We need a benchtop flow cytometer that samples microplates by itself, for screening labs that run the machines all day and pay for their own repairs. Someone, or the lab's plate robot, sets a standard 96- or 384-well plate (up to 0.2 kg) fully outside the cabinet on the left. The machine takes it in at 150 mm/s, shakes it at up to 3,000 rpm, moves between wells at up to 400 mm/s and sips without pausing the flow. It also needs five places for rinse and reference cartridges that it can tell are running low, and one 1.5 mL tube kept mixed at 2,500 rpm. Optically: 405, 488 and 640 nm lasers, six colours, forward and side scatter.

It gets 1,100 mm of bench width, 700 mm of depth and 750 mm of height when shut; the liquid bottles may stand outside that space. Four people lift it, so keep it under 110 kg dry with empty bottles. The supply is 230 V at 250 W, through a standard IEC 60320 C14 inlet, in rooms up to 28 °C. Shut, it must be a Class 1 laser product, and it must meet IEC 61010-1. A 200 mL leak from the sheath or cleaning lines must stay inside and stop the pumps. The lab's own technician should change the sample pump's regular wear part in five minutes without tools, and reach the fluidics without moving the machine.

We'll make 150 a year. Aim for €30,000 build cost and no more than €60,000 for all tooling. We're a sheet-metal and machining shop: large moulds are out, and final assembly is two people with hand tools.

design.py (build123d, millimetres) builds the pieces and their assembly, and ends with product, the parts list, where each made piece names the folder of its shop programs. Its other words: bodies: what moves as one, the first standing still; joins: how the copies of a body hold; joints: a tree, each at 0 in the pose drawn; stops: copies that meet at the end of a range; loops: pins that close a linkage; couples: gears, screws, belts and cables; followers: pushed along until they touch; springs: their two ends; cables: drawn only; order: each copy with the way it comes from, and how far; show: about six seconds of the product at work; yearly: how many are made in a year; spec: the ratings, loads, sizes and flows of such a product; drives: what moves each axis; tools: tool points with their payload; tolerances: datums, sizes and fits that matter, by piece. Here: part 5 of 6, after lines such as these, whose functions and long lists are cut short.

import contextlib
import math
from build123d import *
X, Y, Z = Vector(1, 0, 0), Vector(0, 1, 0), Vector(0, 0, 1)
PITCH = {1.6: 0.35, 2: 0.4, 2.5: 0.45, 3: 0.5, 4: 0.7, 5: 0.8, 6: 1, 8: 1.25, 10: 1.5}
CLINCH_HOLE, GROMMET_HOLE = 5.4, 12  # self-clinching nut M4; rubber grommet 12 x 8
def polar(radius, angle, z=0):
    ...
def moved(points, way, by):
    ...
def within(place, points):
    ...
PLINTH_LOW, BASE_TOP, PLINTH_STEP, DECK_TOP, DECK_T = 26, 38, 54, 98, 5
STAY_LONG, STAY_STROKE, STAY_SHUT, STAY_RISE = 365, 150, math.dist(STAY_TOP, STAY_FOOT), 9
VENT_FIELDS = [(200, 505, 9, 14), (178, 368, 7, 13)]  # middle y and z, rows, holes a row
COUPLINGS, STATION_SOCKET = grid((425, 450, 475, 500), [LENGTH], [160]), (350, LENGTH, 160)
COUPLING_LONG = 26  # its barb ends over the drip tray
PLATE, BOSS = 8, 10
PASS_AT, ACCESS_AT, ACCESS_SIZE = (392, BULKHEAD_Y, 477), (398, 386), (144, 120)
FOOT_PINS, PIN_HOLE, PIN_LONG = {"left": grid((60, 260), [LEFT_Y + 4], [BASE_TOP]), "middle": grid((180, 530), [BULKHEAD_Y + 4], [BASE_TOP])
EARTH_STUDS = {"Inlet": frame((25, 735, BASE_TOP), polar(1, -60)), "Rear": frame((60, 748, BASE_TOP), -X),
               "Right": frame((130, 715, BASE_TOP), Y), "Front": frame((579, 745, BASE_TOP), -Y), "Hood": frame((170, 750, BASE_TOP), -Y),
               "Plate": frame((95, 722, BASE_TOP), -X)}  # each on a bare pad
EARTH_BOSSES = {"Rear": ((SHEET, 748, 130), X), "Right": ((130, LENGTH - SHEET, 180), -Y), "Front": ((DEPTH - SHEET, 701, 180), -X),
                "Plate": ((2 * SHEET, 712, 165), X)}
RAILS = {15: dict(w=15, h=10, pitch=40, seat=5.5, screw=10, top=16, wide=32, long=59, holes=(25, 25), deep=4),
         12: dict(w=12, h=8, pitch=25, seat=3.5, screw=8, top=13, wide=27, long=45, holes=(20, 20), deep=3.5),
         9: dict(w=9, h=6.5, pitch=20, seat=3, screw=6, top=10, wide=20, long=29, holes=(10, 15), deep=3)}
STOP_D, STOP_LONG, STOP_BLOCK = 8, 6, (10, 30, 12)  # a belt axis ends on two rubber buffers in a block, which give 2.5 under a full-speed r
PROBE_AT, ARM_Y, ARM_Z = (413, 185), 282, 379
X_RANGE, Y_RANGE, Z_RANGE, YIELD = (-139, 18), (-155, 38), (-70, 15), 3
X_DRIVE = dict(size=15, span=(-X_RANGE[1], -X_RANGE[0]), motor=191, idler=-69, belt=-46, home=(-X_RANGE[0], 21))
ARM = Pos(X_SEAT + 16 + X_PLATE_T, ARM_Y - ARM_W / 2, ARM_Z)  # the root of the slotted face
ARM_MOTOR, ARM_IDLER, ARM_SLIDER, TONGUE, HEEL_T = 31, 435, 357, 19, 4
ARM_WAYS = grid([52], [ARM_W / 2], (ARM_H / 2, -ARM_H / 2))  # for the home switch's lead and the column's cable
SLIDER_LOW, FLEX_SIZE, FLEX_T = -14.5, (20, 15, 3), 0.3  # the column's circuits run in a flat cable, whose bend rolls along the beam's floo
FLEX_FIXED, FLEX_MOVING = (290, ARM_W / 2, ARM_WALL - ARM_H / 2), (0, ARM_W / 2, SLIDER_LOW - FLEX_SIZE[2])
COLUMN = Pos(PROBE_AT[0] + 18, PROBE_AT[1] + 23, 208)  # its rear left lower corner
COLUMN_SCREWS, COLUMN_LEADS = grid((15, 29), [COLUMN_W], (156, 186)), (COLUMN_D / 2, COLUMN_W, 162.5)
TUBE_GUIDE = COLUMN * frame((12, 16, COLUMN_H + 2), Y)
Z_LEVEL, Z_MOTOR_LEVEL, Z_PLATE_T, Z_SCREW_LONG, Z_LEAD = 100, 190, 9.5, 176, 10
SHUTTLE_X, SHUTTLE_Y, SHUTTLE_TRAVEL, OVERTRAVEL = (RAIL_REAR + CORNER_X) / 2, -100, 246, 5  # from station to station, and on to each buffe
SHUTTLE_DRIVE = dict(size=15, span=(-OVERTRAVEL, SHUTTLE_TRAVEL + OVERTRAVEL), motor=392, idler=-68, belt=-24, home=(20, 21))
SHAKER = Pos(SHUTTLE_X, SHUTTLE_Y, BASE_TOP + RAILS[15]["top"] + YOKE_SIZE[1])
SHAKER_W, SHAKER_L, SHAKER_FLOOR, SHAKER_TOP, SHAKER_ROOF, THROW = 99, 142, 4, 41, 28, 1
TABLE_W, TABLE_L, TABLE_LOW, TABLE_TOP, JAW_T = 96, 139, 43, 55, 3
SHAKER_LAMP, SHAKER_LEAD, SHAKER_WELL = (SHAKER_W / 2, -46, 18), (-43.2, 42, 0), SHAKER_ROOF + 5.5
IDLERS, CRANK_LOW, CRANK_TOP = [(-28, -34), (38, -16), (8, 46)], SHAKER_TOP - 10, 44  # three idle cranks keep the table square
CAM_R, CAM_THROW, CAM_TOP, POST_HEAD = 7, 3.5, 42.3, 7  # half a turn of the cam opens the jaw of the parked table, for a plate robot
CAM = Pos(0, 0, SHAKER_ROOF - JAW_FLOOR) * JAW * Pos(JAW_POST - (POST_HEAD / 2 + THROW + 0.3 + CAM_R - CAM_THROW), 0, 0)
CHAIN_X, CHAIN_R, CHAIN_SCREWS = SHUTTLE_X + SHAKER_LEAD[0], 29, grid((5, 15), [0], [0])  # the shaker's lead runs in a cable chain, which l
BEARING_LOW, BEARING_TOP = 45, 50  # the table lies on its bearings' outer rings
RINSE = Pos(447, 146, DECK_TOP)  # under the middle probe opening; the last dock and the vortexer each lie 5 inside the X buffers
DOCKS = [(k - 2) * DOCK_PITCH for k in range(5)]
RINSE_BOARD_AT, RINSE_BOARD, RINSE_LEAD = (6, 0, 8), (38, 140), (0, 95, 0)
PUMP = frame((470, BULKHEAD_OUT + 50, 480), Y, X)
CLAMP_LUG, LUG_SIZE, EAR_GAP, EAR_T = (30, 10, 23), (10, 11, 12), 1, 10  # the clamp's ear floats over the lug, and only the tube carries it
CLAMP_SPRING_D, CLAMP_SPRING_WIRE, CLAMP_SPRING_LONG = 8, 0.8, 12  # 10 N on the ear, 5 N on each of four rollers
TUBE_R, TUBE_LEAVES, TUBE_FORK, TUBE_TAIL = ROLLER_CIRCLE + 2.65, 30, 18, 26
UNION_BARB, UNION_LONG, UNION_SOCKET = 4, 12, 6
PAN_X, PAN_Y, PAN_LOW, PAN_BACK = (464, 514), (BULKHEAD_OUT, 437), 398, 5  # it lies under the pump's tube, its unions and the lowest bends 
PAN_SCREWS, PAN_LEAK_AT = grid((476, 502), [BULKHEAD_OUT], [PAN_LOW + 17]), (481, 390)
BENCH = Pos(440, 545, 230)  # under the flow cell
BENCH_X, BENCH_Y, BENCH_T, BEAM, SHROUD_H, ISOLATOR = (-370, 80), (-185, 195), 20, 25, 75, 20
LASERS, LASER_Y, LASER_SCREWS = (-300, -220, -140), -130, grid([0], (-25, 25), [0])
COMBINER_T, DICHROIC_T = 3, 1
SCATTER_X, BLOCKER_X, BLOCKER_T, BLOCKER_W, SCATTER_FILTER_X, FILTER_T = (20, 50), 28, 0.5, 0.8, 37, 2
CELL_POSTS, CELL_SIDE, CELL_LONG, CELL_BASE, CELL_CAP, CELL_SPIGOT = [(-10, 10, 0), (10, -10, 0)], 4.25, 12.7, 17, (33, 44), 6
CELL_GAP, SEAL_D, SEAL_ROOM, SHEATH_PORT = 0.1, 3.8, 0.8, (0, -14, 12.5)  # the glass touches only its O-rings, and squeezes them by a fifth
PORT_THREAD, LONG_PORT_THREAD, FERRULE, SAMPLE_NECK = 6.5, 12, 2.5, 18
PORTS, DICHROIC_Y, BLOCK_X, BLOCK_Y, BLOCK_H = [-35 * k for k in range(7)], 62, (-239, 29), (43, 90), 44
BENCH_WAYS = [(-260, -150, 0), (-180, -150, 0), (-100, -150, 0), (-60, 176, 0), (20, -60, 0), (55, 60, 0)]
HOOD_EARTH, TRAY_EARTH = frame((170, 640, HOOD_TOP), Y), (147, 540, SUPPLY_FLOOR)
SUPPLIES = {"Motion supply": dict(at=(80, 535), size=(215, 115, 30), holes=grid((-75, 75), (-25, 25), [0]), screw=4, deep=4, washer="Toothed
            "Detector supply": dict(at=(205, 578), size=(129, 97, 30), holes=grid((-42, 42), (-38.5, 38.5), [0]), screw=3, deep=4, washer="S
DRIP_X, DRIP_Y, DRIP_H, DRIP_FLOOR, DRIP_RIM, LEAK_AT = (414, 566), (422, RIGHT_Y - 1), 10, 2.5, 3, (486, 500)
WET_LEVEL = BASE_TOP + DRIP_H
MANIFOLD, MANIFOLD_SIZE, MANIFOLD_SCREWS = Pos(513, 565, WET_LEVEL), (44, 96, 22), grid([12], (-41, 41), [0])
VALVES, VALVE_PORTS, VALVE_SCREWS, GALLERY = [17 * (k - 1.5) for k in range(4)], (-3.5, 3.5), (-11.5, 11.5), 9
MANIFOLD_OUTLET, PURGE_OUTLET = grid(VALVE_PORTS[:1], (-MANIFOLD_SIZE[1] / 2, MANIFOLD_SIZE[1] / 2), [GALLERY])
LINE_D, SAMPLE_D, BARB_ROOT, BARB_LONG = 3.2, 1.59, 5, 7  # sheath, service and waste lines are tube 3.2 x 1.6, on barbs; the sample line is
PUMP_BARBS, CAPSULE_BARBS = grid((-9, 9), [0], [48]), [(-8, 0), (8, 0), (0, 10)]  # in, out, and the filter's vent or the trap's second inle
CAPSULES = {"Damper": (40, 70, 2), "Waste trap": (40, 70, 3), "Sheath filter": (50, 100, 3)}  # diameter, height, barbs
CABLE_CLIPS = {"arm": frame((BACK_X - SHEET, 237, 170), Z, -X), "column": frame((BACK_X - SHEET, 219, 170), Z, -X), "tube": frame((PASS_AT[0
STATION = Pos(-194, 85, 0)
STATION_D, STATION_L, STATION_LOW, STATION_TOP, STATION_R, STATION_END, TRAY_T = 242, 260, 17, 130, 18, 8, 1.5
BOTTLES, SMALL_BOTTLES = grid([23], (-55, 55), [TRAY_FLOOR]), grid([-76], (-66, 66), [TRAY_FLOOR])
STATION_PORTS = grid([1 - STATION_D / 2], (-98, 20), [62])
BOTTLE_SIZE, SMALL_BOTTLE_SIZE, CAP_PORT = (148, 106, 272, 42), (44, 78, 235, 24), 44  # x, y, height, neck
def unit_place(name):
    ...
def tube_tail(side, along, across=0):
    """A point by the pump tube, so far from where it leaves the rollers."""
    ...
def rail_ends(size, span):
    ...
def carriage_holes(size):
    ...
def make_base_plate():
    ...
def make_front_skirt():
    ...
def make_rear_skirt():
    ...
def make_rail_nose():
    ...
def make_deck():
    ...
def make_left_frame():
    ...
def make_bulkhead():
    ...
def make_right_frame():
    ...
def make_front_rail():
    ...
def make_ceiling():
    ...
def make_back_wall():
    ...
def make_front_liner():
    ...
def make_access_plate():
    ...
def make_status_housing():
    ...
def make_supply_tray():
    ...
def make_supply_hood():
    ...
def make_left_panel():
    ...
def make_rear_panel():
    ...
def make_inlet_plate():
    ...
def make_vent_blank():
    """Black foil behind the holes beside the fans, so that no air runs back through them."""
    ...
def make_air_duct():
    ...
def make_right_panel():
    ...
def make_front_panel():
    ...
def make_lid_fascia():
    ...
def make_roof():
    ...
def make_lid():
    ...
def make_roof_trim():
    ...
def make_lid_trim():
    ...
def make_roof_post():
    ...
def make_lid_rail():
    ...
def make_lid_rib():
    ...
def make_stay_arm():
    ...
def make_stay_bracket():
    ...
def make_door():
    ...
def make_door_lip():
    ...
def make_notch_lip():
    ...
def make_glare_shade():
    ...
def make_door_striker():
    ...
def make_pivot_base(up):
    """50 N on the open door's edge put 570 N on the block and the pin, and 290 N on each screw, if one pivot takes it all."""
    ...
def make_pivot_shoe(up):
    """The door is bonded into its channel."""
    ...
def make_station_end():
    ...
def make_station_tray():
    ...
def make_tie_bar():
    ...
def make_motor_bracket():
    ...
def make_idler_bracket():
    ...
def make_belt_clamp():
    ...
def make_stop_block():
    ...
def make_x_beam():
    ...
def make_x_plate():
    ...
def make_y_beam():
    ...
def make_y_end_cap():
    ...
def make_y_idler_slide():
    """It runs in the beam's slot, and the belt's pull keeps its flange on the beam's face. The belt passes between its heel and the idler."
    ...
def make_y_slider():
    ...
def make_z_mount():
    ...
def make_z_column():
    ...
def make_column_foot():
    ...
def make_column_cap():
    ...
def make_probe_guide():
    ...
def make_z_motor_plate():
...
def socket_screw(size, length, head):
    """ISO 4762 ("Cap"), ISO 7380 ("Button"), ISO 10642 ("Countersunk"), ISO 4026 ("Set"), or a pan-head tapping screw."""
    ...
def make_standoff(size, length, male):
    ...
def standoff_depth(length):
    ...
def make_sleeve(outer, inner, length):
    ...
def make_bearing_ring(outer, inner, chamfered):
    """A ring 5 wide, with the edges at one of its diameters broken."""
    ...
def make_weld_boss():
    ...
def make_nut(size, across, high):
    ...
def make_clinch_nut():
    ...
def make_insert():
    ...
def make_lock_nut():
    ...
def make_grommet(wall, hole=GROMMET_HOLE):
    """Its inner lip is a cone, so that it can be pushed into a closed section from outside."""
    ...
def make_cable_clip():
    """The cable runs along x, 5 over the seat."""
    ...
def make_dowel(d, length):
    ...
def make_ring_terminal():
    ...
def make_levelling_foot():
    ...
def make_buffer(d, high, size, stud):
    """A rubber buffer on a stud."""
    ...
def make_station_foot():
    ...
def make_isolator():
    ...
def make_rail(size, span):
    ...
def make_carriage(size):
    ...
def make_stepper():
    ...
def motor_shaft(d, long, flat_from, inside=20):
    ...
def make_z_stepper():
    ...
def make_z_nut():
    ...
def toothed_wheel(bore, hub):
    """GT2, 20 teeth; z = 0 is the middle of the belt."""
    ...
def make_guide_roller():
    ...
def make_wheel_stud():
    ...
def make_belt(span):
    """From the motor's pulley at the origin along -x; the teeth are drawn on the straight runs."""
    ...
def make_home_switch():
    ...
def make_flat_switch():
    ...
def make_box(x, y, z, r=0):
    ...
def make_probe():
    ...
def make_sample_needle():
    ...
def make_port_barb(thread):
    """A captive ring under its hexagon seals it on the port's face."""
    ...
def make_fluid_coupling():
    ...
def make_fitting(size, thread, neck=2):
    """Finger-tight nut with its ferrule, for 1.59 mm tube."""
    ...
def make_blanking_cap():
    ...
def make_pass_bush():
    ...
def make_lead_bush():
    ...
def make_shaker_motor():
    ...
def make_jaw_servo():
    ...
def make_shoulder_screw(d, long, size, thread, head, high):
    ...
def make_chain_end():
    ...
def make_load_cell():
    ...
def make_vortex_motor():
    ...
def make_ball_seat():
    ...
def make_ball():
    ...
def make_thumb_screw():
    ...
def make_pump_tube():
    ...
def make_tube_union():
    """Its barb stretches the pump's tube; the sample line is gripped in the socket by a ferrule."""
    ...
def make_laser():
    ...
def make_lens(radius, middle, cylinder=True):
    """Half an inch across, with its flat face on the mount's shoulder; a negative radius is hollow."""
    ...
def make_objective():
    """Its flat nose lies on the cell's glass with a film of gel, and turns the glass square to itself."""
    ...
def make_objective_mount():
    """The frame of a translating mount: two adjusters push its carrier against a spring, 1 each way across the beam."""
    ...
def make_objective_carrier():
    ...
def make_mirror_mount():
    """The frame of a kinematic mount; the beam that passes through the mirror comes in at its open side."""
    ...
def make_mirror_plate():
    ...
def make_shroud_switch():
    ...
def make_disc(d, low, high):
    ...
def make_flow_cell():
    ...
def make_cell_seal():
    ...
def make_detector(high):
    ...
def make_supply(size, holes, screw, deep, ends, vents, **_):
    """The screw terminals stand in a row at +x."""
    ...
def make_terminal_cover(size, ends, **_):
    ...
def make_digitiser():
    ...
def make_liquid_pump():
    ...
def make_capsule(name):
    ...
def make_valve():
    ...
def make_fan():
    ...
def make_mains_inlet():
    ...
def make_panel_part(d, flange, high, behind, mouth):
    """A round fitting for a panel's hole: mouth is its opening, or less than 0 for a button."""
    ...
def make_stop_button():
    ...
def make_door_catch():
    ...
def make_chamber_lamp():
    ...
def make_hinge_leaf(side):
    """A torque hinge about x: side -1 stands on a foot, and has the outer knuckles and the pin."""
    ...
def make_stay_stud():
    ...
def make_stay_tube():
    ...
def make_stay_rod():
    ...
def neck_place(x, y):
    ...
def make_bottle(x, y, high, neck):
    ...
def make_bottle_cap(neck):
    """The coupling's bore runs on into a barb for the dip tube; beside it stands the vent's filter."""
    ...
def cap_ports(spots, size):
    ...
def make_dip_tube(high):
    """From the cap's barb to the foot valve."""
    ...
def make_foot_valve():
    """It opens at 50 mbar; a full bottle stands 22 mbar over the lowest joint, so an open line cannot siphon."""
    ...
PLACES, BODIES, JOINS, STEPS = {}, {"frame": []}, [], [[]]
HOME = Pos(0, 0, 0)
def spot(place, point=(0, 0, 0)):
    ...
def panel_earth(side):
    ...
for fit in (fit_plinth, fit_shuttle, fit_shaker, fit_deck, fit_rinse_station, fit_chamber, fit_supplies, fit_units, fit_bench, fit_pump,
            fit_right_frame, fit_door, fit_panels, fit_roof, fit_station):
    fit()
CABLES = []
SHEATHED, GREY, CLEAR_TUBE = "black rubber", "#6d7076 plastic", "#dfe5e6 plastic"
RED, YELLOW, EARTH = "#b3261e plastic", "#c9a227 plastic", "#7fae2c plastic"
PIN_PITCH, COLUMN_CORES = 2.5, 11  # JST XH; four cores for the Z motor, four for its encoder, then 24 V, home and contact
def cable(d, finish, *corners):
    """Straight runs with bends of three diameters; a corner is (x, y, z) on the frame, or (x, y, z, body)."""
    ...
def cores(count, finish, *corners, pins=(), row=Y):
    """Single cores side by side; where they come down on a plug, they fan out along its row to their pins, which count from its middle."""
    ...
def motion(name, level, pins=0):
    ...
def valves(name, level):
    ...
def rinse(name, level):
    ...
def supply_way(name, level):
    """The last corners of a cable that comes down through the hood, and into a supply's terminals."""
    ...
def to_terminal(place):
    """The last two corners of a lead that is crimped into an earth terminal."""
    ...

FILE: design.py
def supply_wiring():
    cable(5, GREY, (33, 668, 190), *supply_way("mains 1", 190))
    cable(5, GREY, (33, 677, 170), (150, 677, 170), *supply_way("mains 2", 170))
    knee, end = to_terminal(EARTH_STUDS["Inlet"])
    cable(3, EARTH, (33, 684, 160), (46, 684, 160), (44, 694, 110), (44, 694, knee[2]), knee, end)
    for side in EARTH_BOSSES:
        bow = [spot(panel_earth(side), (down, 0, 18)) for down in ((50, 115) if side == "Front" else (50,))]  # the front's lead passes behind the lower rail
        cable(3, EARTH, *to_terminal(panel_earth(side))[::-1], *bow, *to_terminal(EARTH_STUDS[side]))
    (x, _, high), (_, _, low) = (to_terminal(place)[1] for place in (HOOD_EARTH, EARTH_STUDS["Hood"]))
    cable(3, EARTH, to_terminal(HOOD_EARTH)[1], (x, 700, high), (x, 700, low), to_terminal(EARTH_STUDS["Hood"])[1])
    cable(5, RED, *supply_way("motion", 120)[::-1], (70, 410, 120), (70, 358, 92), (70, 300, 92), *motion("power", 92))
    cable(4, RED, *supply_way("valves", 128)[::-1], (100, 560, 128), *valves("power", 128))
    cable(4, RED, *supply_way("detector", 118)[::-1], (290, 624, 118), (290, 624, 52))
    cable(4, SHEATHED, (25, 625, 172), (310, 625, 172), (310, 625, 52))
    cable(4, GREY, (330, 624, 52), (330, 624, 112), (330, 345, 112), (85, 345, 112), (85, 345, 80), *motion("link", 80))
    cable(4, GREY, *valves("link", 72)[::-1], (140, 358, 72), (110, 341, 72), *motion("valves", 72))
    cable(3, SHEATHED, *valves("sensors", 136)[::-1], (350, 587, 136), (350, 720, 136), (350, 720, 160), (350, 766, 160))
    cable(2, SHEATHED, (506, 455, 100), (490, 455, 100), (490, 412, 100), (290, 412, 100), (290, 370, 100), *valves("sensors", 100))
    x, y = LEAK_AT
    cable(2, SHEATHED, (x, y, 49.5), (x, y, 94), (x, 416, 94), (294, 416, 94), (294, 374, 94), *valves("sensors", 94))
    x, y = PAN_LEAK_AT
    cable(2, SHEATHED, (x, y, PAN_LOW + DRIP_FLOOR + 9), (x, y, 421), (456, y, 421), (456, 354, 421), (456, 354, 150), *valves("sensors", 150))
    for k, y in enumerate(VALVES):
        top = spot(MANIFOLD, (0, y, MANIFOLD_SIZE[2] + 42))
        cores(2, YELLOW, top, (*top[:2], 124), (486, top[1], 124), (486, 412, 124), (460, 412, 124), *valves(f"valve {k + 1}", 124), row=X)
    cores(4, YELLOW, (452, 510, 78), (452, 522, 78), (404, 522, 78), (404, 401, 78), *valves("sheath", 78), row=X)
    cores(2, YELLOW, (452, 697, 78), (452, 708, 78), (400, 708, 84), (400, 404, 84), *valves("waste", 84), row=X)


def column_wiring():
    """Leads from the Z motor to the slider; the flat cable; a round cable along the beam's floor, and in a hanging loop to the back wall."""
    long, wide, high = FLEX_SIZE
    (x0, y, z0), (x1, _, z1) = spot(ARM * Pos(ARM_SLIDER, 0, high / 2), FLEX_MOVING), spot(ARM * Pos(0, 0, high / 2), FLEX_FIXED)
    level, way = spot(COLUMN, COLUMN_LEADS)[2], spot(ARM, ARM_WAYS[1])[0]
    for k in range(COLUMN_CORES):  # in a row at the adapter, three deep through the bush, and in a row again at the motor's plug
        n, u, v = k - COLUMN_CORES // 2, k // 3 - 1.5, k % 3 - 1
        cable(1, GREY, *[(*c, "y") for c in ((x0 + n, y - wide / 2, z0), (x0 + n, y - 12, z0), (x0 + u, y - 16 + v, level + v), (x0 + u, 248 + v, level + v), (x0 + u, 248 + v, 470 + v),
                                             (449, 228 + PIN_PITCH * n, 470 + v), (449, 228 + PIN_PITCH * n, 452))])
    cores(3, GREY, *[(*c, "y") for c in ((449, 262, 483), (449, 228, 483), (449, 228, 452))], pins=(2, 3, 5))  # from the probe's chain: ground, 24 V, contact
    turn = x0 + long / 2 + Y_RANGE[1] / 2 + 8
    runs = [("y", (x0 + long / 2, y, z0), X), ("y", (turn, y, z0), X), ("x", (turn + (z0 - z1) / 2, y, (z0 + z1) / 2), -Z), ("x", (turn, y, z1), -X), ("x", (x1 + long / 2, y, z1), -X)]
    CABLES.append({"d": FLEX_T, "finish": GREY, "through": [[body, [round(v, 2) for v in point], list(way)] for body, point, way in runs]})  # 13 wide
    cable(4, SHEATHED, *[(*c, "x") for c in ((x1 - long / 2, y, z1 + 0.7), (215, y, z1 + 0.7), (180, y + 1, 370), (way, y + 1, 370), (way, y + 1, 315))],
          (100, 240, 255), (152, 219, 195), (152, 219, 122), *motion("z", 110))


def motion_wiring():
    cable(5, SHEATHED, (96.75, 46, 491), (96.75, 46, 525), (51, 46, 525), (51, 46, 110), (132, 46, 110), *motion("x", 110))
    cable(5, SHEATHED, (127, 210, 379, "x"), (127, 185, 379, "x"), (120.3, 185, 344, "x"), (120.3, 298, 344, "x"), (120.3, 298, 305, "x"),
          (86, 258, 250), (152, 235.3, 195), (152, 235.3, 135), (132, 160, 118), *motion("y", 100))
    column_wiring()
    cable(4, SHEATHED, (464, 292, 64.75), (490, 292, 64.75), (490, 321, 64.75), (215, 321, 64.75), (215, 209, 75), *motion("shuttle", 75))
    cable(5, SHEATHED, (422, 385, 480), (380, 385, 480), (380, 385, 370), (380, 346, 370), (132, 346, 370), (132, 346, 80), *motion("pump", 80))
    lead, level, back = SHUTTLE_Y + SHAKER_LEAD[1], BASE_TOP + 5, CHAIN_X - 2 * CHAIN_R
    cable(4, SHEATHED, (357, -89, 110, "shuttle"), (CHAIN_X, lead, 110, "shuttle"), (CHAIN_X, lead, level, "shuttle"))
    cable(9, SHEATHED, (CHAIN_X, lead, level, "shuttle"), (CHAIN_X, 106, level), (back, 106, level), (back, 55, level))  # a cable chain, whose bend rolls on to y = 231
    cable(4, SHEATHED, (back, 55, level), (back, 55, 66), (175, 62, 66), (165, 130, 90), (165, 190, 90), (38, 190, 90), *motion("shaker", 90))
    cores(3, GREY, *[(*spot(SHAKER * CAM, (0, -12, -12)), "shuttle"), *[(*spot(SHAKER, (0, y, 16)), "shuttle") for y in (-42, -20)]])
    cores(2, YELLOW, *[(*spot(SHAKER, (x, y, SHAKER_LAMP[2])), "shuttle") for x, y in ((SHAKER_LAMP[0] - 6, SHAKER_LAMP[1]), (20, -53), (-4, -53), (-4, -19.5))])
    cores(3, GREY, (74, 92, 358), (74, 75, 358), (74, 75, 100), (38, 75, 100), *motion("homes", 100, -3))
    cores(3, GREY, (280, 290, 395.7, "x"), (240, 290, 395.7, "x"), (225, 282, 402, "x"), (148, 282, 402, "x"), (148, 282, 420, "x"), (148, 195, 420, "x"), (148, 195, 344, "x"),
          (124.8, 240, 344, "x"), (124.8, 296, 344, "x"), (124.8, 296, 305, "x"), (91, 262.5, 250), (152, 239.8, 195), (152, 239.8, 128), (110, 163, 110), *motion("homes", 110))
    cores(3, GREY, (353, -70, 42), (353, 252, 42), (175, 252, 42), (160, 252, 80), (160, 170.5, 80), *motion("homes", 80, 3))
    cores(3, GREY, (464, 243, 333, "y"), (464, 247, 345, "y"), (464, 247, 470, "y"), (449, 228, 470, "y"), (449, 228, 452, "y"), pins=(2, 3, 4))  # ground, 24 V, home
    cores(3, GREY, (413, 212.4, 297.8, "z"), (413, 220, 297.8, "z"), (413, 220, 330, "z"), (420, 225, 340, "z"), (420, 225, 348, "z"))
    cable(10, SHEATHED, (420, 225, 348, "z"), (420, 225, 400, "z"), (420, 225, 565, "z"), (420, 292, 565, "y"), (420, 292, 483, "y"), (449, 262, 483, "y"))  # a cable chain
    cable(1.5, "#9a7048 plastic", (469.5, 200, 448, "y"), (469.5, 183, 455, "y"), (470, 178, 480, "y"), (476, 195, 502, "y"), (481, 225, 502, "y"), (481, 242, 497, "y"),
          (481, 266, 490, "y"), (451.4, 266, 485.2, "y"), (451.4, 250, 485.2, "y"))
    x, y, _ = spot(RINSE, RINSE_LEAD)
    cable(4, GREY, *rinse("link", 121)[::-1], (x, y, 121), (x, y, 48), (410, 245, 48), (195, 245, 48), (195, 245, 85), (38, 241, 85), motion("rinse", 85)[1])
    for k, y in enumerate(DOCKS):
        cable(1.2, YELLOW, spot(RINSE, (30, y, 19)), *rinse(f"cell {k + 1}", 117))
    cores(2, RED, *[spot(RINSE, c) for c in ((0, -90, 10), (0, -84, 10), (0, -70, 20), (-8, -62, 20))], *rinse("vortexer", 118))
    cores(4, GREY, (581.5, 199, 185), (570, 198, 185), (570, 240, 185), (572, 270, 160), (572, 270, 44), (540, 255, 44), (480, 240, 44), (205, 240, 44), (205, 191, 88), (170, 191, 88),
          *motion("panel", 88), pins=(-3, 0, 1, 2))  # status lamp: 24 V, red, green, blue
    cores(4, GREY, (571.5, 232, 63), (540, 232, 63), (500, 240, 52), (210, 240, 52), (165, 200, 70), *motion("panel", 70), pins=(-3, -2, -1, 3))  # button: 24 V, contact, ground, lamp
    cores(4, GREY, (568.5, 190, 66), (540, 190, 66), (490, 236, 53), (225, 236, 53), (150, 93, 76), *motion("stop", 76))  # stop button: two contacts
    cores(4, GREY, (328, 22, 608), (200, 58, 606), (120, 58, 606), (51, 100, 590), (51, 100, 130), *motion("door", 130, 1))
    cores(2, GREY, (245, 110, 613), (200, 62, 606), (120, 62, 606), (51, 106, 590), (51, 106, 140), *motion("door", 140, -2))
    for k, (y, z, _, _) in enumerate(VENT_FIELDS):
        cores(2, SHEATHED, (20, y - 46, z - 30), (20, 109.5 + 3 * k, z - 30), (20, 109.5 + 3 * k, 120), *motion("fans", 120, 2 * k - 1))


def bench_wiring():
    for k, x in enumerate(LASERS):
        x0, y0, z0 = spot(BENCH, (x, LASER_Y - 35, BEAM))
        x1, y1, _ = spot(BENCH, BENCH_WAYS[k])
        cable(3, SHEATHED, (x0, y0, z0), (x0, y0 - 12, z0), (x0 + 28, y0 - 12, z0 + 18), (x1 + 6, y1 - 10, z0 + 18), (x1, y1, z0), (x1, y1, 150), (300 + 15 * k, 450, 150), (300 + 15 * k, 450, 83))
    x1, y1, _ = spot(BENCH, BENCH_WAYS[3])
    for k, x in enumerate(PORTS):
        x0, y0, z0 = spot(BENCH, (x, BLOCK_Y[1] + 60, 14 + 3 * k))
        u, v, _ = polar(2.4, k * 360 / len(PORTS))
        cable(2, SHEATHED, (x0, y0, z0), *([(x0, y1 + v, z0)] if abs(x0 - x1) > 15 else []), (x1 + u, y1 + v, z0), (x1 + u, y1 + v, 140 + 3 * k), (345 + 5 * k, 624, 140 + 3 * k), (345 + 5 * k, 624, 52))
    x1, y1, _ = spot(BENCH, BENCH_WAYS[5])
    cable(2, SHEATHED, spot(BENCH, (SCATTER_X[1], 0, BEAM)), (505, 545, 255), (505, 580, 255), (x1 - 2.5, y1, 255), (x1 - 2.5, y1, 180), (360, 590, 180), (360, 590, 83))
    cores(2, SHEATHED, (x1, 649, 262), (x1, y1 + 2, 262), (x1, y1 + 2, 186), (345, 596, 186), (345, 596, 83))


def barb_end(place, at, way, reach):
    """The last two corners of a tube that comes along a barb from so far off its boss's foot, and is pushed home."""
    return [spot(place, Vector(at) + way * far) for far in (reach, BARB_ROOT)]


def down_to(name, barb, level):
    """The same for a barb on top of a pump or capsule, from a level."""
    at = (*CAPSULE_BARBS[barb], CAPSULES[name][1]) if name in CAPSULES else PUMP_BARBS[barb]
    return barb_end(unit_place(name), at, Z, level - WET_LEVEL - at[2])

def plumbing():
    # The sample tube slides through a guide on the column's cap; the loop from there to the ceiling's clip takes up all three axes, and hangs 80 over the arm at its lowest
    (x0, y0, z0), (x1, y1, z1), drip = spot(TUBE_GUIDE, (0, 0, 5)), spot(CABLE_CLIPS["tube"], (0, 0, 5)), PAN_LOW + 19
    inlet, outlet = ([spot(PUMP, tube_tail(side, TUBE_TAIL + UNION_LONG + more)) for more in (6, -UNION_SOCKET)] for side in (-1, 1))
    cable(SAMPLE_D, CLEAR_TUBE, (*PROBE_AT, 348, "probe"), (*PROBE_AT, 400, "probe"), (x0, y0 - 28, z0, "y"), (x0, y0 + 40, z0, "y"), (410, 270, 590, "y"), (400, 270, 490, "x"), (380, 272, 490, "x"),
          (x1, y1 - 22, z1), (x1, 323, z1), (x1, 323, 505), (x1, 310, 490), (x1, 310, PASS_AT[2]), (x1, 347, PASS_AT[2]), (445, 347, 440), (476, 347, drip), (*inlet[0][:2], drip), *inlet)
    cable(SAMPLE_D, CLEAR_TUBE, *outlet[::-1], (*outlet[0][:2], drip), (506, outlet[0][1], drip), (524, outlet[0][1], 432), (524, 348, 432), (524, 348, 175), (440, 348, 175), (440, 545, 175), (440, 545, 199))
    side = [barb_end(MANIFOLD, (MANIFOLD_SIZE[0] / 2, y, GALLERY), X, 25) for y in VALVES]
    panel = [barb_end(HOME, (x, y - COUPLING_LONG + BARB_ROOT, z), -Y, 30) for x, y, z in COUPLINGS]
    for k, (valve, coupling) in enumerate(((side[2], panel[0]), (side[0], panel[2]), (side[1], panel[3]))):  # sheath and the two service liquids, to the selector
        cable(LINE_D, CLEAR_TUBE, *valve[::-1], (*valve[0][:2], 194 - 6 * k), (*coupling[0][:2], 194 - 6 * k), *coupling)
    gallery, purge = barb_end(MANIFOLD, MANIFOLD_OUTLET, -Y, 25), barb_end(MANIFOLD, PURGE_OUTLET, Y, 25)
    cable(LINE_D, CLEAR_TUBE, *gallery[::-1], (*gallery[0][:2], 150), *down_to("Sheath pump", 0, 150))
    cable(LINE_D, CLEAR_TUBE, *down_to("Sheath pump", 1, 142)[::-1], *down_to("Damper", 0, 142))
    cable(LINE_D, CLEAR_TUBE, *down_to("Damper", 1, 171)[::-1], *down_to("Sheath filter", 0, 171))
    way = spot(BENCH, BENCH_WAYS[4])[:2]
    cable(LINE_D, CLEAR_TUBE, *down_to("Sheath filter", 1, 176)[::-1], (545, 500, 176), (*way, 190), (*way, 242.5), *barb_end(BENCH, SHEATH_PORT, -Y, 24))
    cable(LINE_D, CLEAR_TUBE, *down_to("Sheath filter", 2, 171)[::-1], (side[3][0][0], 695, 171), (*side[3][0][:2], 171), *side[3])  # air and cleaner leave by the purge valve
    cable(LINE_D, CLEAR_TUBE, *purge[::-1], (*purge[0][:2], 148), *down_to("Waste trap", 2, 148))
    cable(LINE_D, CLEAR_TUBE, *barb_end(BENCH, (0, 0, CELL_CAP[1]), Z, 24)[::-1], (496.5, 604, 298), (496.5, 604, 160), *down_to("Waste trap", 0, 160))  # the waste falls freely into its trap
    cable(LINE_D, CLEAR_TUBE, *down_to("Waste trap", 1, 141)[::-1], *down_to("Waste pump", 0, 141))
    cable(LINE_D, CLEAR_TUBE, *down_to("Waste pump", 1, COUPLINGS[1][2])[::-1], *panel[1])
    rear, (near, far) = -STATION_D / 2 + STATION.position.X, [p.Y for p in within(STATION, STATION_PORTS)]
    for k, (x, y, z) in enumerate([STATION_SOCKET, *COUPLINGS]):  # the harness to the bottle station
        u, v, _ = polar(3.5, 72 * k)
        cable(3.5, SHEATHED, (x, y + 6, z), (x, y + 45 + u, z), (x, y + 45 + u, 6 + v), (rear - 45 - u, y + 45 + u, 6 + v), (rear - 45 - u, far + 60, 6 + v), (rear - 45 - u, far + u, 62 + v), (rear - 5, far + u, 62 + v))
    cable(8, SHEATHED, (rear + 10, near + 8, 62), (rear + 10, far - 8, 62))  # inside the tray, from socket to socket
    end = (-196, 12, 338)  # of the sleeve, which holds a tube for each bottle and the level switches' lead
    cable(13, SHEATHED, (rear - 5, near, 62), (rear - 62, near, 62), (rear - 48, near - 4, 190), (rear + 20, near - 10, 310), (rear + 85, 2, 340), end)
    for k, (x, y, z) in enumerate(cap_ports(BOTTLES, BOTTLE_SIZE)):
        cable(3, CLEAR_TUBE, (end[0], end[1] + 3 * k, end[2] + 3), (x - 22, end[1] + 12 + 8 * k, z + 18), (x, y, z + 18), (x, y, z))
        cores(2, SHEATHED, (end[0], end[1] + 3 * k, end[2] - 3), (x - 30, end[1] + 12 + 6 * k, z - 14), (x - 20, y, z - 17), (x - 6, y, z - 17))
    for k, (x, y, z) in enumerate(cap_ports(SMALL_BOTTLES, SMALL_BOTTLE_SIZE)):
        cable(3, CLEAR_TUBE, (end[0], end[1] + 4, end[2]), (end[0] + 12, end[1] + 22, end[2] - 3), (end[0] - 6, end[1] + 44 + 8 * k, z + 22), (x, y, z + 22), (x, y, z))


for lay in (supply_wiring, motion_wiring, bench_wiring, plumbing):
    lay()


def copies(piece, shape):
    return [place * shape for place in PLACES[piece]]


if __name__ == "__main__":
    assembly = Compound(children=[
        *copies("Base plate", make_base_plate()),  # Base plate
        *copies("Front skirt", make_front_skirt()),  # Front skirt
        *copies("Rear skirt", make_rear_skirt()),  # Rear skirt
        *copies("Rail nose", make_rail_nose()),  # Rail nose
        *copies("Deck", make_deck()),  # Deck
        *copies("Left frame", make_left_frame()),  # Left frame
        *copies("Bulkhead", make_bulkhead()),  # Bulkhead
        *copies("Right frame", make_right_frame()),  # Right frame
        *copies("Front rail", make_front_rail()),  # Front rail
        *copies("Ceiling", make_ceiling()),  # Ceiling
        *copies("Back wall", make_back_wall()),  # Back wall
        *copies("Front liner", make_front_liner()),  # Front liner
        *copies("Access plate", make_access_plate()),  # Access plate
        *copies("Status housing", make_status_housing()),  # Status housing
        *copies("Supply tray", make_supply_tray()),  # Supply tray
        *copies("Supply hood", make_supply_hood()),  # Supply hood
        *copies("Left panel", make_left_panel()),  # Left panel
        *copies("Rear panel", make_rear_panel()),  # Rear panel
        *copies("Inlet plate", make_inlet_plate()),  # Inlet plate
        *copies("Vent blank", make_vent_blank()),  # Vent blank
        *copies("Air duct", make_air_duct()),  # Air duct
        *copies("Right panel", make_right_panel()),  # Right panel
        *copies("Front panel", make_front_panel()),  # Front panel
        *copies("Lid fascia", make_lid_fascia()),  # Lid fascia
        *copies("Roof", make_roof()),  # Roof
        *copies("Lid", make_lid()),  # Lid
        *copies("Roof trim", make_roof_trim()),  # Roof trim
        *copies("Lid trim", make_lid_trim()),  # Lid trim
        *copies("Roof post", make_roof_post()),  # Roof post
        *copies("Lid rail", make_lid_rail()),  # Lid rail
        *copies("Lid rib", make_lid_rib()),  # Lid rib
        *copies("Stay arm", make_stay_arm()),  # Stay arm
        *copies("Stay bracket", make_stay_bracket()),  # Stay bracket
        *copies("Door", make_door()),  # Door
        *copies("Door lip", make_door_lip()),  # Door lip
        *copies("Notch lip", make_notch_lip()),  # Notch lip
        *copies("Glare shade", make_glare_shade()),  # Glare shade
        *copies("Door striker", make_door_striker()),  # Door striker
        *copies("Lower pivot pin", make_pivot_base(1)),  # Lower pivot pin
        *copies("Upper pivot pin", make_pivot_base(-1)),  # Upper pivot pin
        *copies("Lower pivot shoe", make_pivot_shoe(1)),  # Lower pivot shoe
        *copies("Upper pivot shoe", make_pivot_shoe(-1)),  # Upper pivot shoe
        *copies("Station end", make_station_end()),  # Station end
        *copies("Station tray", make_station_tray()),  # Station tray
        *copies("Tie bar", make_tie_bar()),  # Tie bar
        *copies("Motor bracket", make_motor_bracket()),  # Motor bracket
        *copies("Idler bracket", make_idler_bracket()),  # Idler bracket
        *copies("Belt clamp", make_belt_clamp()),  # Belt clamp
        *copies("Stop block", make_stop_block()),  # Stop block
        *copies("X beam", make_x_beam()),  # X beam
        *copies("X plate", make_x_plate()),  # X plate
        *copies("Y beam", make_y_beam()),  # Y beam
        *copies("Y end cap", make_y_end_cap()),  # Y end cap
        *copies("Y idler slide", make_y_idler_slide()),  # Y idler slide
        *copies("Y slider", make_y_slider()),  # Y slider
        *copies("Z mount", make_z_mount()),  # Z mount
        *copies("Z column", make_z_column()),  # Z column
        *copies("Column foot", make_column_foot()),  # Column foot
        *copies("Column cap", make_column_cap()),  # Column cap
        *copies("Probe guide", make_probe_guide()),  # Probe guide
        *copies("Z motor plate", make_z_motor_plate()),  # Z motor plate
        *copies("Z block", make_z_block()),  # Z block
        *copies("Head block", make_head_block()),  # Head block
        *copies("Head cap", make_head_cap()),  # Head cap
        *copies("Probe holder", make_probe_holder()),  # Probe holder
        *copies("Probe spring", make_probe_spring()),  # Probe spring
        *copies("Head cover", make_head_cover()),  # Head cover
        *copies("Yoke", make_yoke()),  # Yoke
        *copies("Cover strip", make_cover_strip()),  # Cover strip
        *copies("Shaker floor", make_shaker_floor()),  # Shaker floor
        *copies("Shaker housing", make_shaker_housing()),  # Shaker housing
        *copies("Shaker table", make_shaker_table()),  # Shaker table
        *copies("Table top", make_table_top()),  # Table top
        *copies("Eccentric", make_eccentric()),  # Eccentric
        *copies("Counterweight", make_counterweight()),  # Counterweight
        *copies("Idler eccentric", make_idler_eccentric()),  # Idler eccentric
        *copies("Jaw cam", make_jaw_cam()),  # Jaw cam
        *copies("Gripper jaw", make_gripper_jaw()),  # Gripper jaw
        *copies("Gripper pin", make_gripper_pin()),  # Gripper pin
        *copies("Jaw spring", make_jaw_spring()),  # Jaw spring
        *copies("Release lever", make_release_lever()),  # Release lever
        *copies("Rinse base", make_rinse_base()),  # Rinse base
        *copies("Rinse housing", make_rinse_housing()),  # Rinse housing
        *copies("Dock", make_dock()),  # Dock
        *copies("Dock floor", make_dock_floor()),  # Dock floor
        *copies("Dock spring", make_dock_spring()),  # Dock spring
        *copies("Cell pad", make_cell_pad()),  # Cell pad
        *copies("Vortex plate", make_vortex_plate()),  # Vortex plate
        *copies("Vortex platform", make_vortex_platform()),  # Vortex platform
        *copies("Vortex eccentric", make_vortex_eccentric()),  # Vortex eccentric
        *copies("Tube carrier", make_tube_carrier()),  # Tube carrier
        *copies("Pump bracket", make_pump_bracket()),  # Pump bracket
        *copies("Pump housing", make_pump_housing()),  # Pump housing
        *copies("Pump rotor", make_pump_rotor()),  # Pump rotor
        *copies("Rotor cap", make_rotor_cap()),  # Rotor cap
        *copies("Pump roller", make_pump_roller()),  # Pump roller
        *copies("Tube clamp", make_tube_clamp()),  # Tube clamp
        *copies("Clamp spring", make_clamp_spring()),  # Clamp spring
        *copies("Pump pan", make_pump_pan()),  # Pump pan
        *copies("Bench plate", make_bench_plate()),  # Bench plate
        *copies("Bench post", make_bench_post()),  # Bench post
        *copies("Shroud", make_shroud()),  # Shroud
        *copies("Shroud wall", make_shroud_wall()),  # Shroud wall
        *copies("Shroud seal", make_shroud_seal()),  # Shroud seal
        *copies("Laser sink", make_laser_sink()),  # Laser sink
        *copies("Optic mount", make_optic_mount()),  # Optic mount
        *copies("Scatter block", make_scatter_block()),  # Scatter block
        *copies("Blocker bar", make_blocker_bar()),  # Blocker bar
        *copies("Cell base", make_cell_base()),  # Cell base
        *copies("Cell cap", make_cell_cap()),  # Cell cap
        *copies("Detector block", make_detector_block()),  # Detector block
        *copies("Block lid", make_block_lid()),  # Block lid
        *copies("Lid pad", make_lid_pad()),  # Lid pad
        *copies("Port seal", make_port_seal()),  # Port seal
        *copies("Filter holder", make_filter_holder()),  # Filter holder
        *copies("Manifold", make_manifold()),  # Manifold
        *copies("Drip tray", make_drip_tray()),  # Drip tray
        *copies("Motion board", make_motion_board()),  # Motion board
        *copies("Valve board", make_valve_board()),  # Valve board
        *copies("Rinse board", make_rinse_board()),  # Rinse board
        *copies("Levelling foot", make_levelling_foot()),  # Levelling foot
        *copies("Power button", make_panel_part(16, 19, 1.5, 25, -13)),  # Power button
        *copies("Stop button", make_stop_button()),  # Stop button
        *copies("Fluid coupling", make_fluid_coupling()),  # Fluid coupling
        *copies("Station socket", make_panel_part(16, 20, 6, 14, 12)),  # Station socket
        *copies("Data port", make_panel_part(22, 26, 2, 22, 12)),  # Data port
        *copies("Panel nut M12", make_nut(12, 14, 2)),  # Panel nut M12
        *copies("Panel nut M16", make_nut(16, 19, 2.5)),  # Panel nut M16
        *copies("Panel nut M22", make_nut(22, 25, 3)),  # Panel nut M22
        *copies("Earth terminal", make_ring_terminal()),  # Earth terminal
        *copies("Toothed washer", make_sleeve(8, 4.3, 0.5)),  # Toothed washer
        *copies("Small washer", make_sleeve(6, 3.2, 0.5)),  # Small washer
        *copies("Weld boss", make_weld_boss()),  # Weld boss
        *copies("Panel magnet", make_disc(16, 0, BOSS)),  # Panel magnet
        *copies("Clinch nut", make_clinch_nut()),  # Clinch nut
        *copies("Insert", make_insert()),  # Insert
        *copies("Grommet 1.5", make_grommet(1.5)),  # Grommet 1.5
        *copies("Grommet 3", make_grommet(3)),  # Grommet 3
        *copies("Grommet 5", make_grommet(5)),  # Grommet 5
        *copies("Small grommet", make_grommet(SHAKER_FLOOR, 6)),  # Small grommet
        *copies("Cable clip", make_cable_clip()),  # Cable clip
        *copies("Chain end", make_chain_end()),  # Chain end
        *copies("Flex adapter", make_box(*FLEX_SIZE, 1)),  # Flex adapter
        *copies("Standoff M3x5", make_standoff(3, 5, 6)),  # Standoff M3x5
        *copies("Standoff M3x8", make_standoff(3, 8, 6)),  # Standoff M3x8
        *copies("Standoff M3x20", make_standoff(3, 20, 6)),  # Standoff M3x20
        *copies("Standoff M3x35", make_standoff(3, 35, 6)),  # Standoff M3x35
        *copies("Standoff M3x45", make_standoff(3, 45, 6)),  # Standoff M3x45
        *copies("Standoff M4x8", make_standoff(4, 8, 6)),  # Standoff M4x8
        *copies("Standoff M4x55", make_standoff(4, 55, 8)),  # Standoff M4x55
        *copies("Standoff M4x75", make_standoff(4, SHROUD_H, 8)),  # Standoff M4x75
        *copies("X rail", make_rail(15, X_DRIVE["span"])),  # X rail
        *copies("Shuttle rail", make_rail(15, SHUTTLE_DRIVE["span"])),  # Shuttle rail
        *copies("Y rail", make_rail(12, Y_RANGE)),  # Y rail
        *copies("Z rail", make_rail(9, Z_RANGE)),  # Z rail
        *copies("Carriage 15", make_carriage(15)),  # Carriage 15
        *copies("Carriage 12", make_carriage(12)),  # Carriage 12
        *copies("Carriage 9", make_carriage(9)),  # Carriage 9
        *copies("Rail stop 9", make_buffer(STOP_D, 9, 3, 4)),  # Rail stop 9
        *copies("End buffer", make_buffer(STOP_D, STOP_LONG, 3, 4)),  # End buffer
        *copies("Lid buffer", make_buffer(STOP_D, 9, 3, 4)),  # Lid buffer
        *copies("Home switch", make_home_switch()),  # Home switch
        *copies("Flat home switch", make_flat_switch()),  # Flat home switch
        *copies("Shroud switch", make_shroud_switch()),  # Shroud switch
        *copies("Contact sensor", make_disc(3, 0, 22)),  # Contact sensor
        *copies("Lead plug", make_disc(4, -6, 8)),  # Lead plug
        *copies("Lead bush", make_lead_bush()),  # Lead bush
        *copies("Blanking cap", make_blanking_cap()),  # Blanking cap
        *copies("Lead clip", make_box(13, 16, 6, 2)),  # Lead clip
        *copies("Stepper", make_stepper()),  # Stepper
        *copies("Stepper shaft", motor_shaft(5, 24, 4)),  # Stepper shaft
        *copies("Z stepper", make_z_stepper()),  # Z stepper
        *copies("Z lead screw", motor_shaft(5, Z_SCREW_LONG, 0)),  # Z lead screw
        *copies("Z nut", make_z_nut()),  # Z nut
        *copies("Pulley", toothed_wheel(5, 7)),  # Pulley
        *copies("Idler pulley", toothed_wheel(5.1, 0)),  # Idler pulley
        *copies("Idler stud", make_wheel_stud()),  # Idler stud
        *copies("Guide roller", make_guide_roller()),  # Guide roller
        *copies("Roller stud", make_wheel_stud()),  # Roller stud
        *copies("X belt", make_belt(X_DRIVE["motor"] - X_DRIVE["idler"])),  # X belt
        *copies("Y belt", make_belt(ARM_IDLER - ARM_MOTOR)),  # Y belt
        *copies("Shuttle belt", make_belt(SHUTTLE_DRIVE["motor"] - SHUTTLE_DRIVE["idler"])),  # Shuttle belt
        *copies("Probe", make_probe()),  # Probe
        *copies("Probe nut", make_fitting(4, 4.5)),  # Probe nut
        *copies("Sample nut", make_fitting(6, PORT_THREAD, SAMPLE_NECK)),  # Sample nut
        *copies("Port barb", make_port_barb(PORT_THREAD)),  # Port barb
        *copies("Long port barb", make_port_barb(LONG_PORT_THREAD)),  # Long port barb
        *copies("Sample needle", make_sample_needle()),  # Sample needle
        *copies("Pass bush", make_pass_bush()),  # Pass bush
        *copies("Light plug", make_sleeve(18, 7, BENCH_T)),  # Light plug
        *copies("Shaker motor", make_shaker_motor()),  # Shaker motor
        *copies("Shaker motor shaft", motor_shaft(6, CRANK_TOP - SHAKER_ROOF, 8, 16)),  # Shaker motor shaft
        *copies("Jaw servo", make_jaw_servo()),  # Jaw servo
        *copies("Jaw servo shaft", motor_shaft(4, 14, 6, 8)),  # Jaw servo shaft
        *copies("Shaker lamp", make_disc(3, -6, 0.6)),  # Shaker lamp
        *copies("Idler pin", make_shoulder_screw(4, 6, 3, 6, 6.5, 3)),  # Idler pin
        *copies("Crank spacer", make_sleeve(6, 4.1, BEARING_LOW - CRANK_TOP)),  # Crank spacer
        *copies("Bearing sleeve", make_sleeve(16.05, 12.6, 5)),  # Bearing sleeve
        *copies("Jaw post", make_shoulder_screw(4, 9, 3, JAW_T, POST_HEAD, 4)),  # Jaw post
        *copies("Bearing 688 outer ring", make_bearing_ring(16, 11, 16)),  # Bearing 688 outer ring
        *copies("Bearing 688 inner ring", make_bearing_ring(10.6, 8, 8)),  # Bearing 688 inner ring
        *copies("Bearing 624 outer ring", make_bearing_ring(13, 7.3, 13)),  # Bearing 624 outer ring
        *copies("Bearing 624 inner ring", make_bearing_ring(6.9, 4, 4)),  # Bearing 624 inner ring
        *copies("Dowel 3x8", make_dowel(3, 8)),  # Dowel 3x8
        *copies("Dowel 3x10", make_dowel(3, 10)),  # Dowel 3x10
        *copies("Dowel 3x20", make_dowel(3, 20)),  # Dowel 3x20
        *copies("Dowel 4x12", make_dowel(4, 12)),  # Dowel 4x12
        *copies("Dowel 4x20", make_dowel(4, PIN_LONG)),  # Dowel 4x20
        *copies("Nut M4", make_nut(4, 7, 3.2)),  # Nut M4
        *copies("Lock nut M4", make_lock_nut()),  # Lock nut M4
        *copies("Load cell", make_load_cell()),  # Load cell
        *copies("Vortex motor", make_vortex_motor()),  # Vortex motor
        *copies("Vortex motor shaft", motor_shaft(3, 8.5, 3, 8)),  # Vortex motor shaft
        *copies("Ball seat", make_ball_seat()),  # Ball seat
        *copies("Ball", make_ball()),  # Ball
        *copies("Thumb screw", make_thumb_screw()),  # Thumb screw
        *copies("Clamp pivot", make_shoulder_screw(5, 14, 4, 7, 9, 4)),  # Clamp pivot
        *copies("Clamp screw", make_shoulder_screw(5, EAR_GAP + EAR_T + CLAMP_SPRING_LONG, 4, 7, 12, 5)),  # Clamp screw
        *copies("Pump tube", make_pump_tube()),  # Pump tube
        *copies("Tube stop", make_sleeve(4, 1.56, 3)),  # Tube stop
        *copies("Tube union", make_tube_union()),  # Tube union
        *copies("Isolator", make_isolator()),  # Isolator
        *copies("Violet laser", make_laser()),  # Violet laser
        *copies("Blue laser", make_laser()),  # Blue laser
        *copies("Red laser", make_laser()),  # Red laser
        *copies("Lens", make_lens(27.6, 3)),  # Lens
        *copies("Spreading lens", make_lens(-9.2, 2)),  # Spreading lens
        *copies("Focusing lens", make_lens(55, 4, False)),  # Focusing lens
        *copies("Objective", make_objective()),  # Objective
        *copies("Objective mount", make_objective_mount()),  # Objective mount
        *copies("Objective carrier", make_objective_carrier()),  # Objective carrier
        *copies("Combiner", make_disc(25.4, 0, COMBINER_T)),  # Combiner
        *copies("Mirror mount", make_mirror_mount()),  # Mirror mount
        *copies("Mirror plate", make_mirror_plate()),  # Mirror plate
        *copies("Dichroic", make_disc(12.5, -DICHROIC_T, 0)),  # Dichroic
        *copies("Band-pass filter", make_disc(12.5, 0, FILTER_T)),  # Band-pass filter
        *copies("Forward scatter diode", make_disc(12.7, 0, SCATTER_X[1] - SCATTER_FILTER_X - FILTER_T)),  # Forward scatter diode
        *copies("Side scatter diode", make_detector(36)),  # Side scatter diode
        *copies("Photomultiplier", make_detector(50)),  # Photomultiplier
        *copies("Flow cell", make_flow_cell()),  # Flow cell
        *copies("Cell seal", make_cell_seal()),  # Cell seal
        *copies("Valve seal", make_cell_seal()),  # Valve seal
        *copies("Cell spacer", make_sleeve(5, 3.2, CELL_CAP[0] - CELL_BASE)),  # Cell spacer
        *copies("Motion supply", make_supply(**SUPPLIES["Motion supply"])),  # Motion supply
        *copies("Motion supply cover", make_terminal_cover(**SUPPLIES["Motion supply"])),  # Motion supply cover
        *copies("Detector supply", make_supply(**SUPPLIES["Detector supply"])),  # Detector supply
        *copies("Detector supply cover", make_terminal_cover(**SUPPLIES["Detector supply"])),  # Detector supply cover
        *copies("Digitiser", make_digitiser()),  # Digitiser
        *copies("Sheath pump", make_liquid_pump()),  # Sheath pump
        *copies("Waste pump", make_liquid_pump()),  # Waste pump
        *copies("Damper", make_capsule("Damper")),  # Damper
        *copies("Waste trap", make_capsule("Waste trap")),  # Waste trap
        *copies("Leak sensor", make_box(20, 14, 9, 2)),  # Leak sensor
        *copies("Sheath filter", make_capsule("Sheath filter")),  # Sheath filter
        *copies("Valve", make_valve()),  # Valve
        *copies("Fan", make_fan()),  # Fan
        *copies("Mains inlet", make_mains_inlet()),  # Mains inlet
        *copies("Status lamp", make_box(14, 25, 8, 1)),  # Status lamp
        *copies("Chamber lamp", make_chamber_lamp()),  # Chamber lamp
        *copies("Door catch", make_door_catch()),  # Door catch
        *copies("Hinge fixed leaf", make_hinge_leaf(-1)),  # Hinge fixed leaf
        *copies("Hinge lid leaf", make_hinge_leaf(1)),  # Hinge lid leaf
        *copies("Stay stud", make_stay_stud()),  # Stay stud
        *copies("Stay tube", make_stay_tube()),  # Stay tube
        *copies("Stay rod", make_stay_rod()),  # Stay rod
        *copies("Station foot", make_station_foot()),  # Station foot
        *copies("Bottle", make_bottle(*BOTTLE_SIZE)),  # Bottle
        *copies("Service bottle", make_bottle(*SMALL_BOTTLE_SIZE)),  # Service bottle
        *copies("Bottle cap", make_bottle_cap(BOTTLE_SIZE[3])),  # Bottle cap
        *copies("Service bottle cap", make_bottle_cap(SMALL_BOTTLE_SIZE[3])),  # Service bottle cap
        *copies("Bottle dip tube", make_dip_tube(BOTTLE_SIZE[2])),  # Bottle dip tube
        *copies("Service bottle dip tube", make_dip_tube(SMALL_BOTTLE_SIZE[2])),  # Service bottle dip tube
        *copies("Foot valve", make_foot_valve()),  # Foot valve
        *copies("Button screw M3x6", socket_screw(3, 6, "Button")),  # Button screw M3x6
        *copies("Button screw M3x8", socket_screw(3, 8, "Button")),  # Button screw M3x8
        *copies("Button screw M3x12", socket_screw(3, 12, "Button")),  # Button screw M3x12
        *copies("Button screw M4x6", socket_screw(4, 6, "Button")),  # Button screw M4x6
        *copies("Button screw M4x8", socket_screw(4, 8, "Button")),  # Button screw M4x8
        *copies("Button screw M4x10", socket_screw(4, 10, "Button")),  # Button screw M4x10
        *copies("Button screw M4x35", socket_screw(4, 35, "Button")),  # Button screw M4x35
        *copies("Cap screw M1.6x4", socket_screw(1.6, 4, "Cap")),  # Cap screw M1.6x4
        *copies("Cap screw M2x3", socket_screw(2, 3, "Cap")),  # Cap screw M2x3
        *copies("Cap screw M2.5x12", socket_screw(2.5, 12, "Cap")),  # Cap screw M2.5x12
        *copies("Cap screw M3x5", socket_screw(3, 5, "Cap")),  # Cap screw M3x5
        *copies("Cap screw M3x6", socket_screw(3, 6, "Cap")),  # Cap screw M3x6
        *copies("Cap screw M3x8", socket_screw(3, 8, "Cap")),  # Cap screw M3x8
        *copies("Cap screw M3x10", socket_screw(3, 10, "Cap")),  # Cap screw M3x10
        *copies("Cap screw M3x12", socket_screw(3, 12, "Cap")),  # Cap screw M3x12
        *copies("Cap screw M3x16", socket_screw(3, 16, "Cap")),  # Cap screw M3x16
        *copies("Cap screw M3x20", socket_screw(3, 20, "Cap")),  # Cap screw M3x20
        *copies("Cap screw M3x25", socket_screw(3, 25, "Cap")),  # Cap screw M3x25
        *copies("Cap screw M3x35", socket_screw(3, 35, "Cap")),  # Cap screw M3x35
        *copies("Cap screw M3x50", socket_screw(3, 50, "Cap")),  # Cap screw M3x50
        *copies("Cap screw M4x8", socket_screw(4, 8, "Cap")),  # Cap screw M4x8
        *copies("Cap screw M4x10", socket_screw(4, 10, "Cap")),  # Cap screw M4x10
        *copies("Cap screw M4x14", socket_screw(4, 14, "Cap")),  # Cap screw M4x14
        *copies("Cap screw M4x16", socket_screw(4, 16, "Cap")),  # Cap screw M4x16
        *copies("Cap screw M4x20", socket_screw(4, 20, "Cap")),  # Cap screw M4x20
        *copies("Cap screw M4x25", socket_screw(4, 25, "Cap")),  # Cap screw M4x25
        *copies("Cap screw M4x30", socket_screw(4, 30, "Cap")),  # Cap screw M4x30
        *copies("Cap screw M4x40", socket_screw(4, 40, "Cap")),  # Cap screw M4x40
        *copies("Cap screw M6x20", socket_screw(6, 20, "Cap")),  # Cap screw M6x20
        *copies("Cap screw M6x25", socket_screw(6, 25, "Cap")),  # Cap screw M6x25
        *copies("Countersunk screw M3x8", socket_screw(3, 8, "Countersunk")),  # Countersunk screw M3x8
        *copies("Countersunk screw M3x10", socket_screw(3, 10, "Countersunk")),  # Countersunk screw M3x10
        *copies("Countersunk screw M3x14", socket_screw(3, 14, "Countersunk")),  # Countersunk screw M3x14
        *copies("Countersunk screw M3x16", socket_screw(3, 16, "Countersunk")),  # Countersunk screw M3x16
        *copies("Countersunk screw M3x20", socket_screw(3, 20, "Countersunk")),  # Countersunk screw M3x20
        *copies("Countersunk screw M4x8", socket_screw(4, 8, "Countersunk")),  # Countersunk screw M4x8
        *copies("Countersunk screw M4x12", socket_screw(4, 12, "Countersunk")),  # Countersunk screw M4x12
        *copies("Countersunk screw M4x16", socket_screw(4, 16, "Countersunk")),  # Countersunk screw M4x16
        *copies("Set screw M2x4", socket_screw(2, 4, "Set")),  # Set screw M2x4
        *copies("Set screw M3x5", socket_screw(3, 5, "Set")),  # Set screw M3x5
        *copies("Set screw M3x6", socket_screw(3, 6, "Set")),  # Set screw M3x6
        *copies("Set screw M3x8", socket_screw(3, 8, "Set")),  # Set screw M3x8
        *copies("Tapping screw 2.9x9.5", socket_screw(2.9, 9.5, "Tapping")),  # Tapping screw 2.9x9.5
    ])


ALUMINIUM, SHEET_ALUMINIUM, EXTRUDED, STEEL, STAINLESS = "aluminium 6061-T6", "aluminium 5052-H32", "aluminium 6063-T6", "steel DC01", "stainless steel 304"
WHITE, BLACK, ORANGE, SILVER, ANODISED, ZINC = "#e9eae7 paint", "#151516 paint", "#f08a12 plastic", "aluminium", "#1a1a1c paint", "zinc steel"
MILD_STEEL, BLACK_PLASTIC = "mild steel S235", "#17171a plastic"
STANDARDS = {"Cap": "ISO4762", "Button": "ISO7380", "Countersunk": "ISO10642", "Set": "ISO4026", "Tapping": "TAPPING"}


def made(material, finish, **more):
    return {"material": material, "finish": finish, **more}


def bought(name, material, finish, grams, threads=(), **more):
    return {"bought": name, "material": material, "finish": finish, "grams": grams, **({"threads": list(threads)} if threads else {}), **more}


def tapped(size, points, way, depth, pitch=None, male=False):
    return [{"male": male, "d": size, "pitch": pitch or PITCH[size], "from": list(Vector(p)), "to": list(Vector(p) + way * depth)} for p in points]


def stud(size, start, end, pitch=None):
    return tapped(size, [(0, 0, start)], Z, end - start, pitch, True)


def standoff(size, length, male, grams):
    return bought(f"hexagon standoff M{size} x {length}, male and female", STAINLESS, "steel", grams, stud(size, -male, 0) + tapped(size, [(0, 0, length)], -Z, standoff_depth(length)))


def rail(size, span, grams):
    start, end = rail_ends(size, span)
    return bought(f"miniature profile rail size {size}, {end - start:g} long", "stainless steel 420", "steel", grams)


def carriage(size, grams):
    return bought(f"ball carriage for profile rail size {size}", "stainless steel 420", "steel", grams, tapped(3, carriage_holes(size), -Z, RAILS[size]["deep"]))


def buffer(high):
    return bought(f"rubber buffer {STOP_D} x {high}, M3 stud", "rubber", "black rubber", 1.5, stud(3, -4, 0))


def belt(span):
    return bought(f"timing belt GT2, 6 wide, {2 * span + 40} long, glass cord", "rubber", "black rubber", round(span / 55), flexible=True)


def supply(name, label, grams):
    unit = SUPPLIES[name]
    return bought(label, ALUMINIUM, SILVER, grams, tapped(unit["screw"], unit["holes"], Z, unit["deep"]))


def grommet(wall, hole=GROMMET_HOLE):
    return bought(f"push-in rubber grommet {hole} x {2 * hole // 3}, for a {wall:g} mm panel", "rubber", "black rubber", round(hole ** 2 / 140, 1), flexible=True)


def laser(nanometres, milliwatts):
    return bought(f"diode laser module {nanometres} nm {milliwatts} mW with driver, 12 V 5 W", ALUMINIUM, ANODISED, 230, tapped(4, moved(LASER_SCREWS, Z, 6), Z, 6))


def neck(size):
    x, y, high, d = size
    return tapped(d, [(neck_place(x, y), 0, high + 2)], Z, 16, 4, True)


STEPPER = "stepper motor NEMA 17, 0.42 N m, 1.5 A, with 1000-line encoder"
Z_STEPPER = "stepper motor NEMA 11, 0.1 N m, 0.7 A, with encoder, lead screw 5 x 10 and anti-backlash nut"  # its detent and drag hold the head unpowered
SHAKER_MOTOR = "flat brushless servo motor 24 V 20 W, 0.05 N m, with encoder and position driver, 6 mm shaft on two 686 ball bearings"  # it parks and holds the table at its index
JAW_SERVO = "micro servo actuator 5 V 0.6 A, 0.35 N m, metal gears, 4 mm shaft with a flat"
VORTEX_MOTOR = "12 mm gear motor 12 V 0.6 W, 2500 rpm, 2 mN m, suppressed"

IDLER, GUIDE_ROLLER = "idler pulley GT2, 20 teeth, on ball bearings and M4 stud", "guide roller 10 x 9 on ball bearings and M4 stud"
HINGE, BALL_BEARING = "concealed torque hinge 4 N m", "spherical plain bearing GE 15, 15 x 26 x 12, PTFE lined"
MOTION_SUPPLY, DETECTOR_SUPPLY = "enclosed power supply 24 V 200 W, 8.8 A, 215 x 115 x 30", "enclosed power supply 12 V 100 W, 8.5 A, 129 x 97 x 30"
GAS_SPRING = f"gas spring 6/15, stroke {STAY_STROKE}, length {STAY_LONG}, 60 N, ball sockets"
MIRROR_MOUNT = "kinematic mirror mount for 25.4 optics, two lockable adjusters of 0.25 pitch"
LENS_SHIFTER = "XY translating mount for 12.7 optics, 1 each way, two lockable adjusters of 0.25 pitch"

PIECES = {
    "Base plate": made(SHEET_ALUMINIUM, BLACK),
    "Front skirt": made(SHEET_ALUMINIUM, BLACK),
    "Rear skirt": made(SHEET_ALUMINIUM, BLACK),
    "Rail nose": made(SHEET_ALUMINIUM, BLACK),
    "Deck": made(SHEET_ALUMINIUM, BLACK),
    "Left frame": made(ALUMINIUM, SILVER),
    "Bulkhead": made(ALUMINIUM, WHITE),
    "Right frame": made(ALUMINIUM, SILVER),
    "Front rail": made(MILD_STEEL, ZINC),
    "Ceiling": made(ALUMINIUM, WHITE),
    "Back wall": made(SHEET_ALUMINIUM, WHITE),
    "Front liner": made(SHEET_ALUMINIUM, WHITE),
    "Access plate": made(STEEL, WHITE),
    "Status housing": made("PA12", "#ececea plastic"),
    "Supply tray": made(SHEET_ALUMINIUM, SILVER),
    "Supply hood": made("galvanised steel DX51D", ZINC),
    "Left panel": made(SHEET_ALUMINIUM, WHITE),
    "Rear panel": made(SHEET_ALUMINIUM, WHITE),
    "Inlet plate": made(SHEET_ALUMINIUM, SILVER),
    "Vent blank": made("PET", BLACK_PLASTIC),
    "Air duct": made(SHEET_ALUMINIUM, SILVER),
    "Right panel": made(SHEET_ALUMINIUM, WHITE),
    "Front panel": made(SHEET_ALUMINIUM, WHITE),
    "Lid fascia": made(SHEET_ALUMINIUM, WHITE),
    "Roof": made("ABS", WHITE),
    "Lid": made("ABS", WHITE),
    "Roof trim": made("acrylic", ORANGE),
    "Lid trim": made("acrylic", ORANGE),
    "Roof post": made(ALUMINIUM, SILVER),
    "Lid rail": made(ALUMINIUM, SILVER),
    "Lid rib": made(ALUMINIUM, SILVER),
    "Stay arm": made(ALUMINIUM, SILVER),
    "Stay bracket": made(ALUMINIUM, SILVER),
    "Door": made("acrylic", "clear"),
    "Door lip": made("acrylic", "clear"),
    "Notch lip": made("acrylic", "clear"),
    "Glare shade": made("acrylic", "#d5d6e2 plastic"),
    "Door striker": made(STEEL, ZINC),
    "Lower pivot pin": made("stainless steel 303", "steel"),
    "Upper pivot pin": made("stainless steel 303", "steel"),
    "Lower pivot shoe": made("brass C360", "chrome"),
    "Upper pivot shoe": made("brass C360", "chrome"),
    "Station end": made(ALUMINIUM, BLACK),
    "Station tray": made(STEEL, WHITE),
    "Tie bar": made(ALUMINIUM, SILVER),
    "Motor bracket": made(STEEL, ZINC),
    "Idler bracket": made(STEEL, ZINC),
    "Belt clamp": made(ALUMINIUM, SILVER),
    "Stop block": made(ALUMINIUM, SILVER),
    "X beam": made(MILD_STEEL, ZINC),
    "X plate": made(ALUMINIUM, SILVER),
    "Y beam": made(EXTRUDED, SILVER),
    "Y end cap": made(ALUMINIUM, SILVER),
    "Y idler slide": made(ALUMINIUM, SILVER),
    "Y slider": made(ALUMINIUM, SILVER),
    "Z mount": made(ALUMINIUM, SILVER),
    "Z column": made(EXTRUDED, SILVER),
    "Column foot": made(ALUMINIUM, SILVER),
    "Column cap": made(ALUMINIUM, SILVER),
    "Probe guide": made("acetal (POM)", "#ececea plastic"),
    "Z motor plate": made(ALUMINIUM, SILVER),
    "Z block": made(ALUMINIUM, SILVER),
    "Head block": made(ALUMINIUM, SILVER),
    "Head cap": made(ALUMINIUM, SILVER),
    "Probe holder": made("stainless steel 303", "steel"),
    "Probe spring": made(STAINLESS, "steel"),
    "Head cover": made("PA12", "#f1f1ee plastic"),
    "Yoke": made(EXTRUDED, ANODISED),
    "Cover strip": made(SHEET_ALUMINIUM, SILVER),
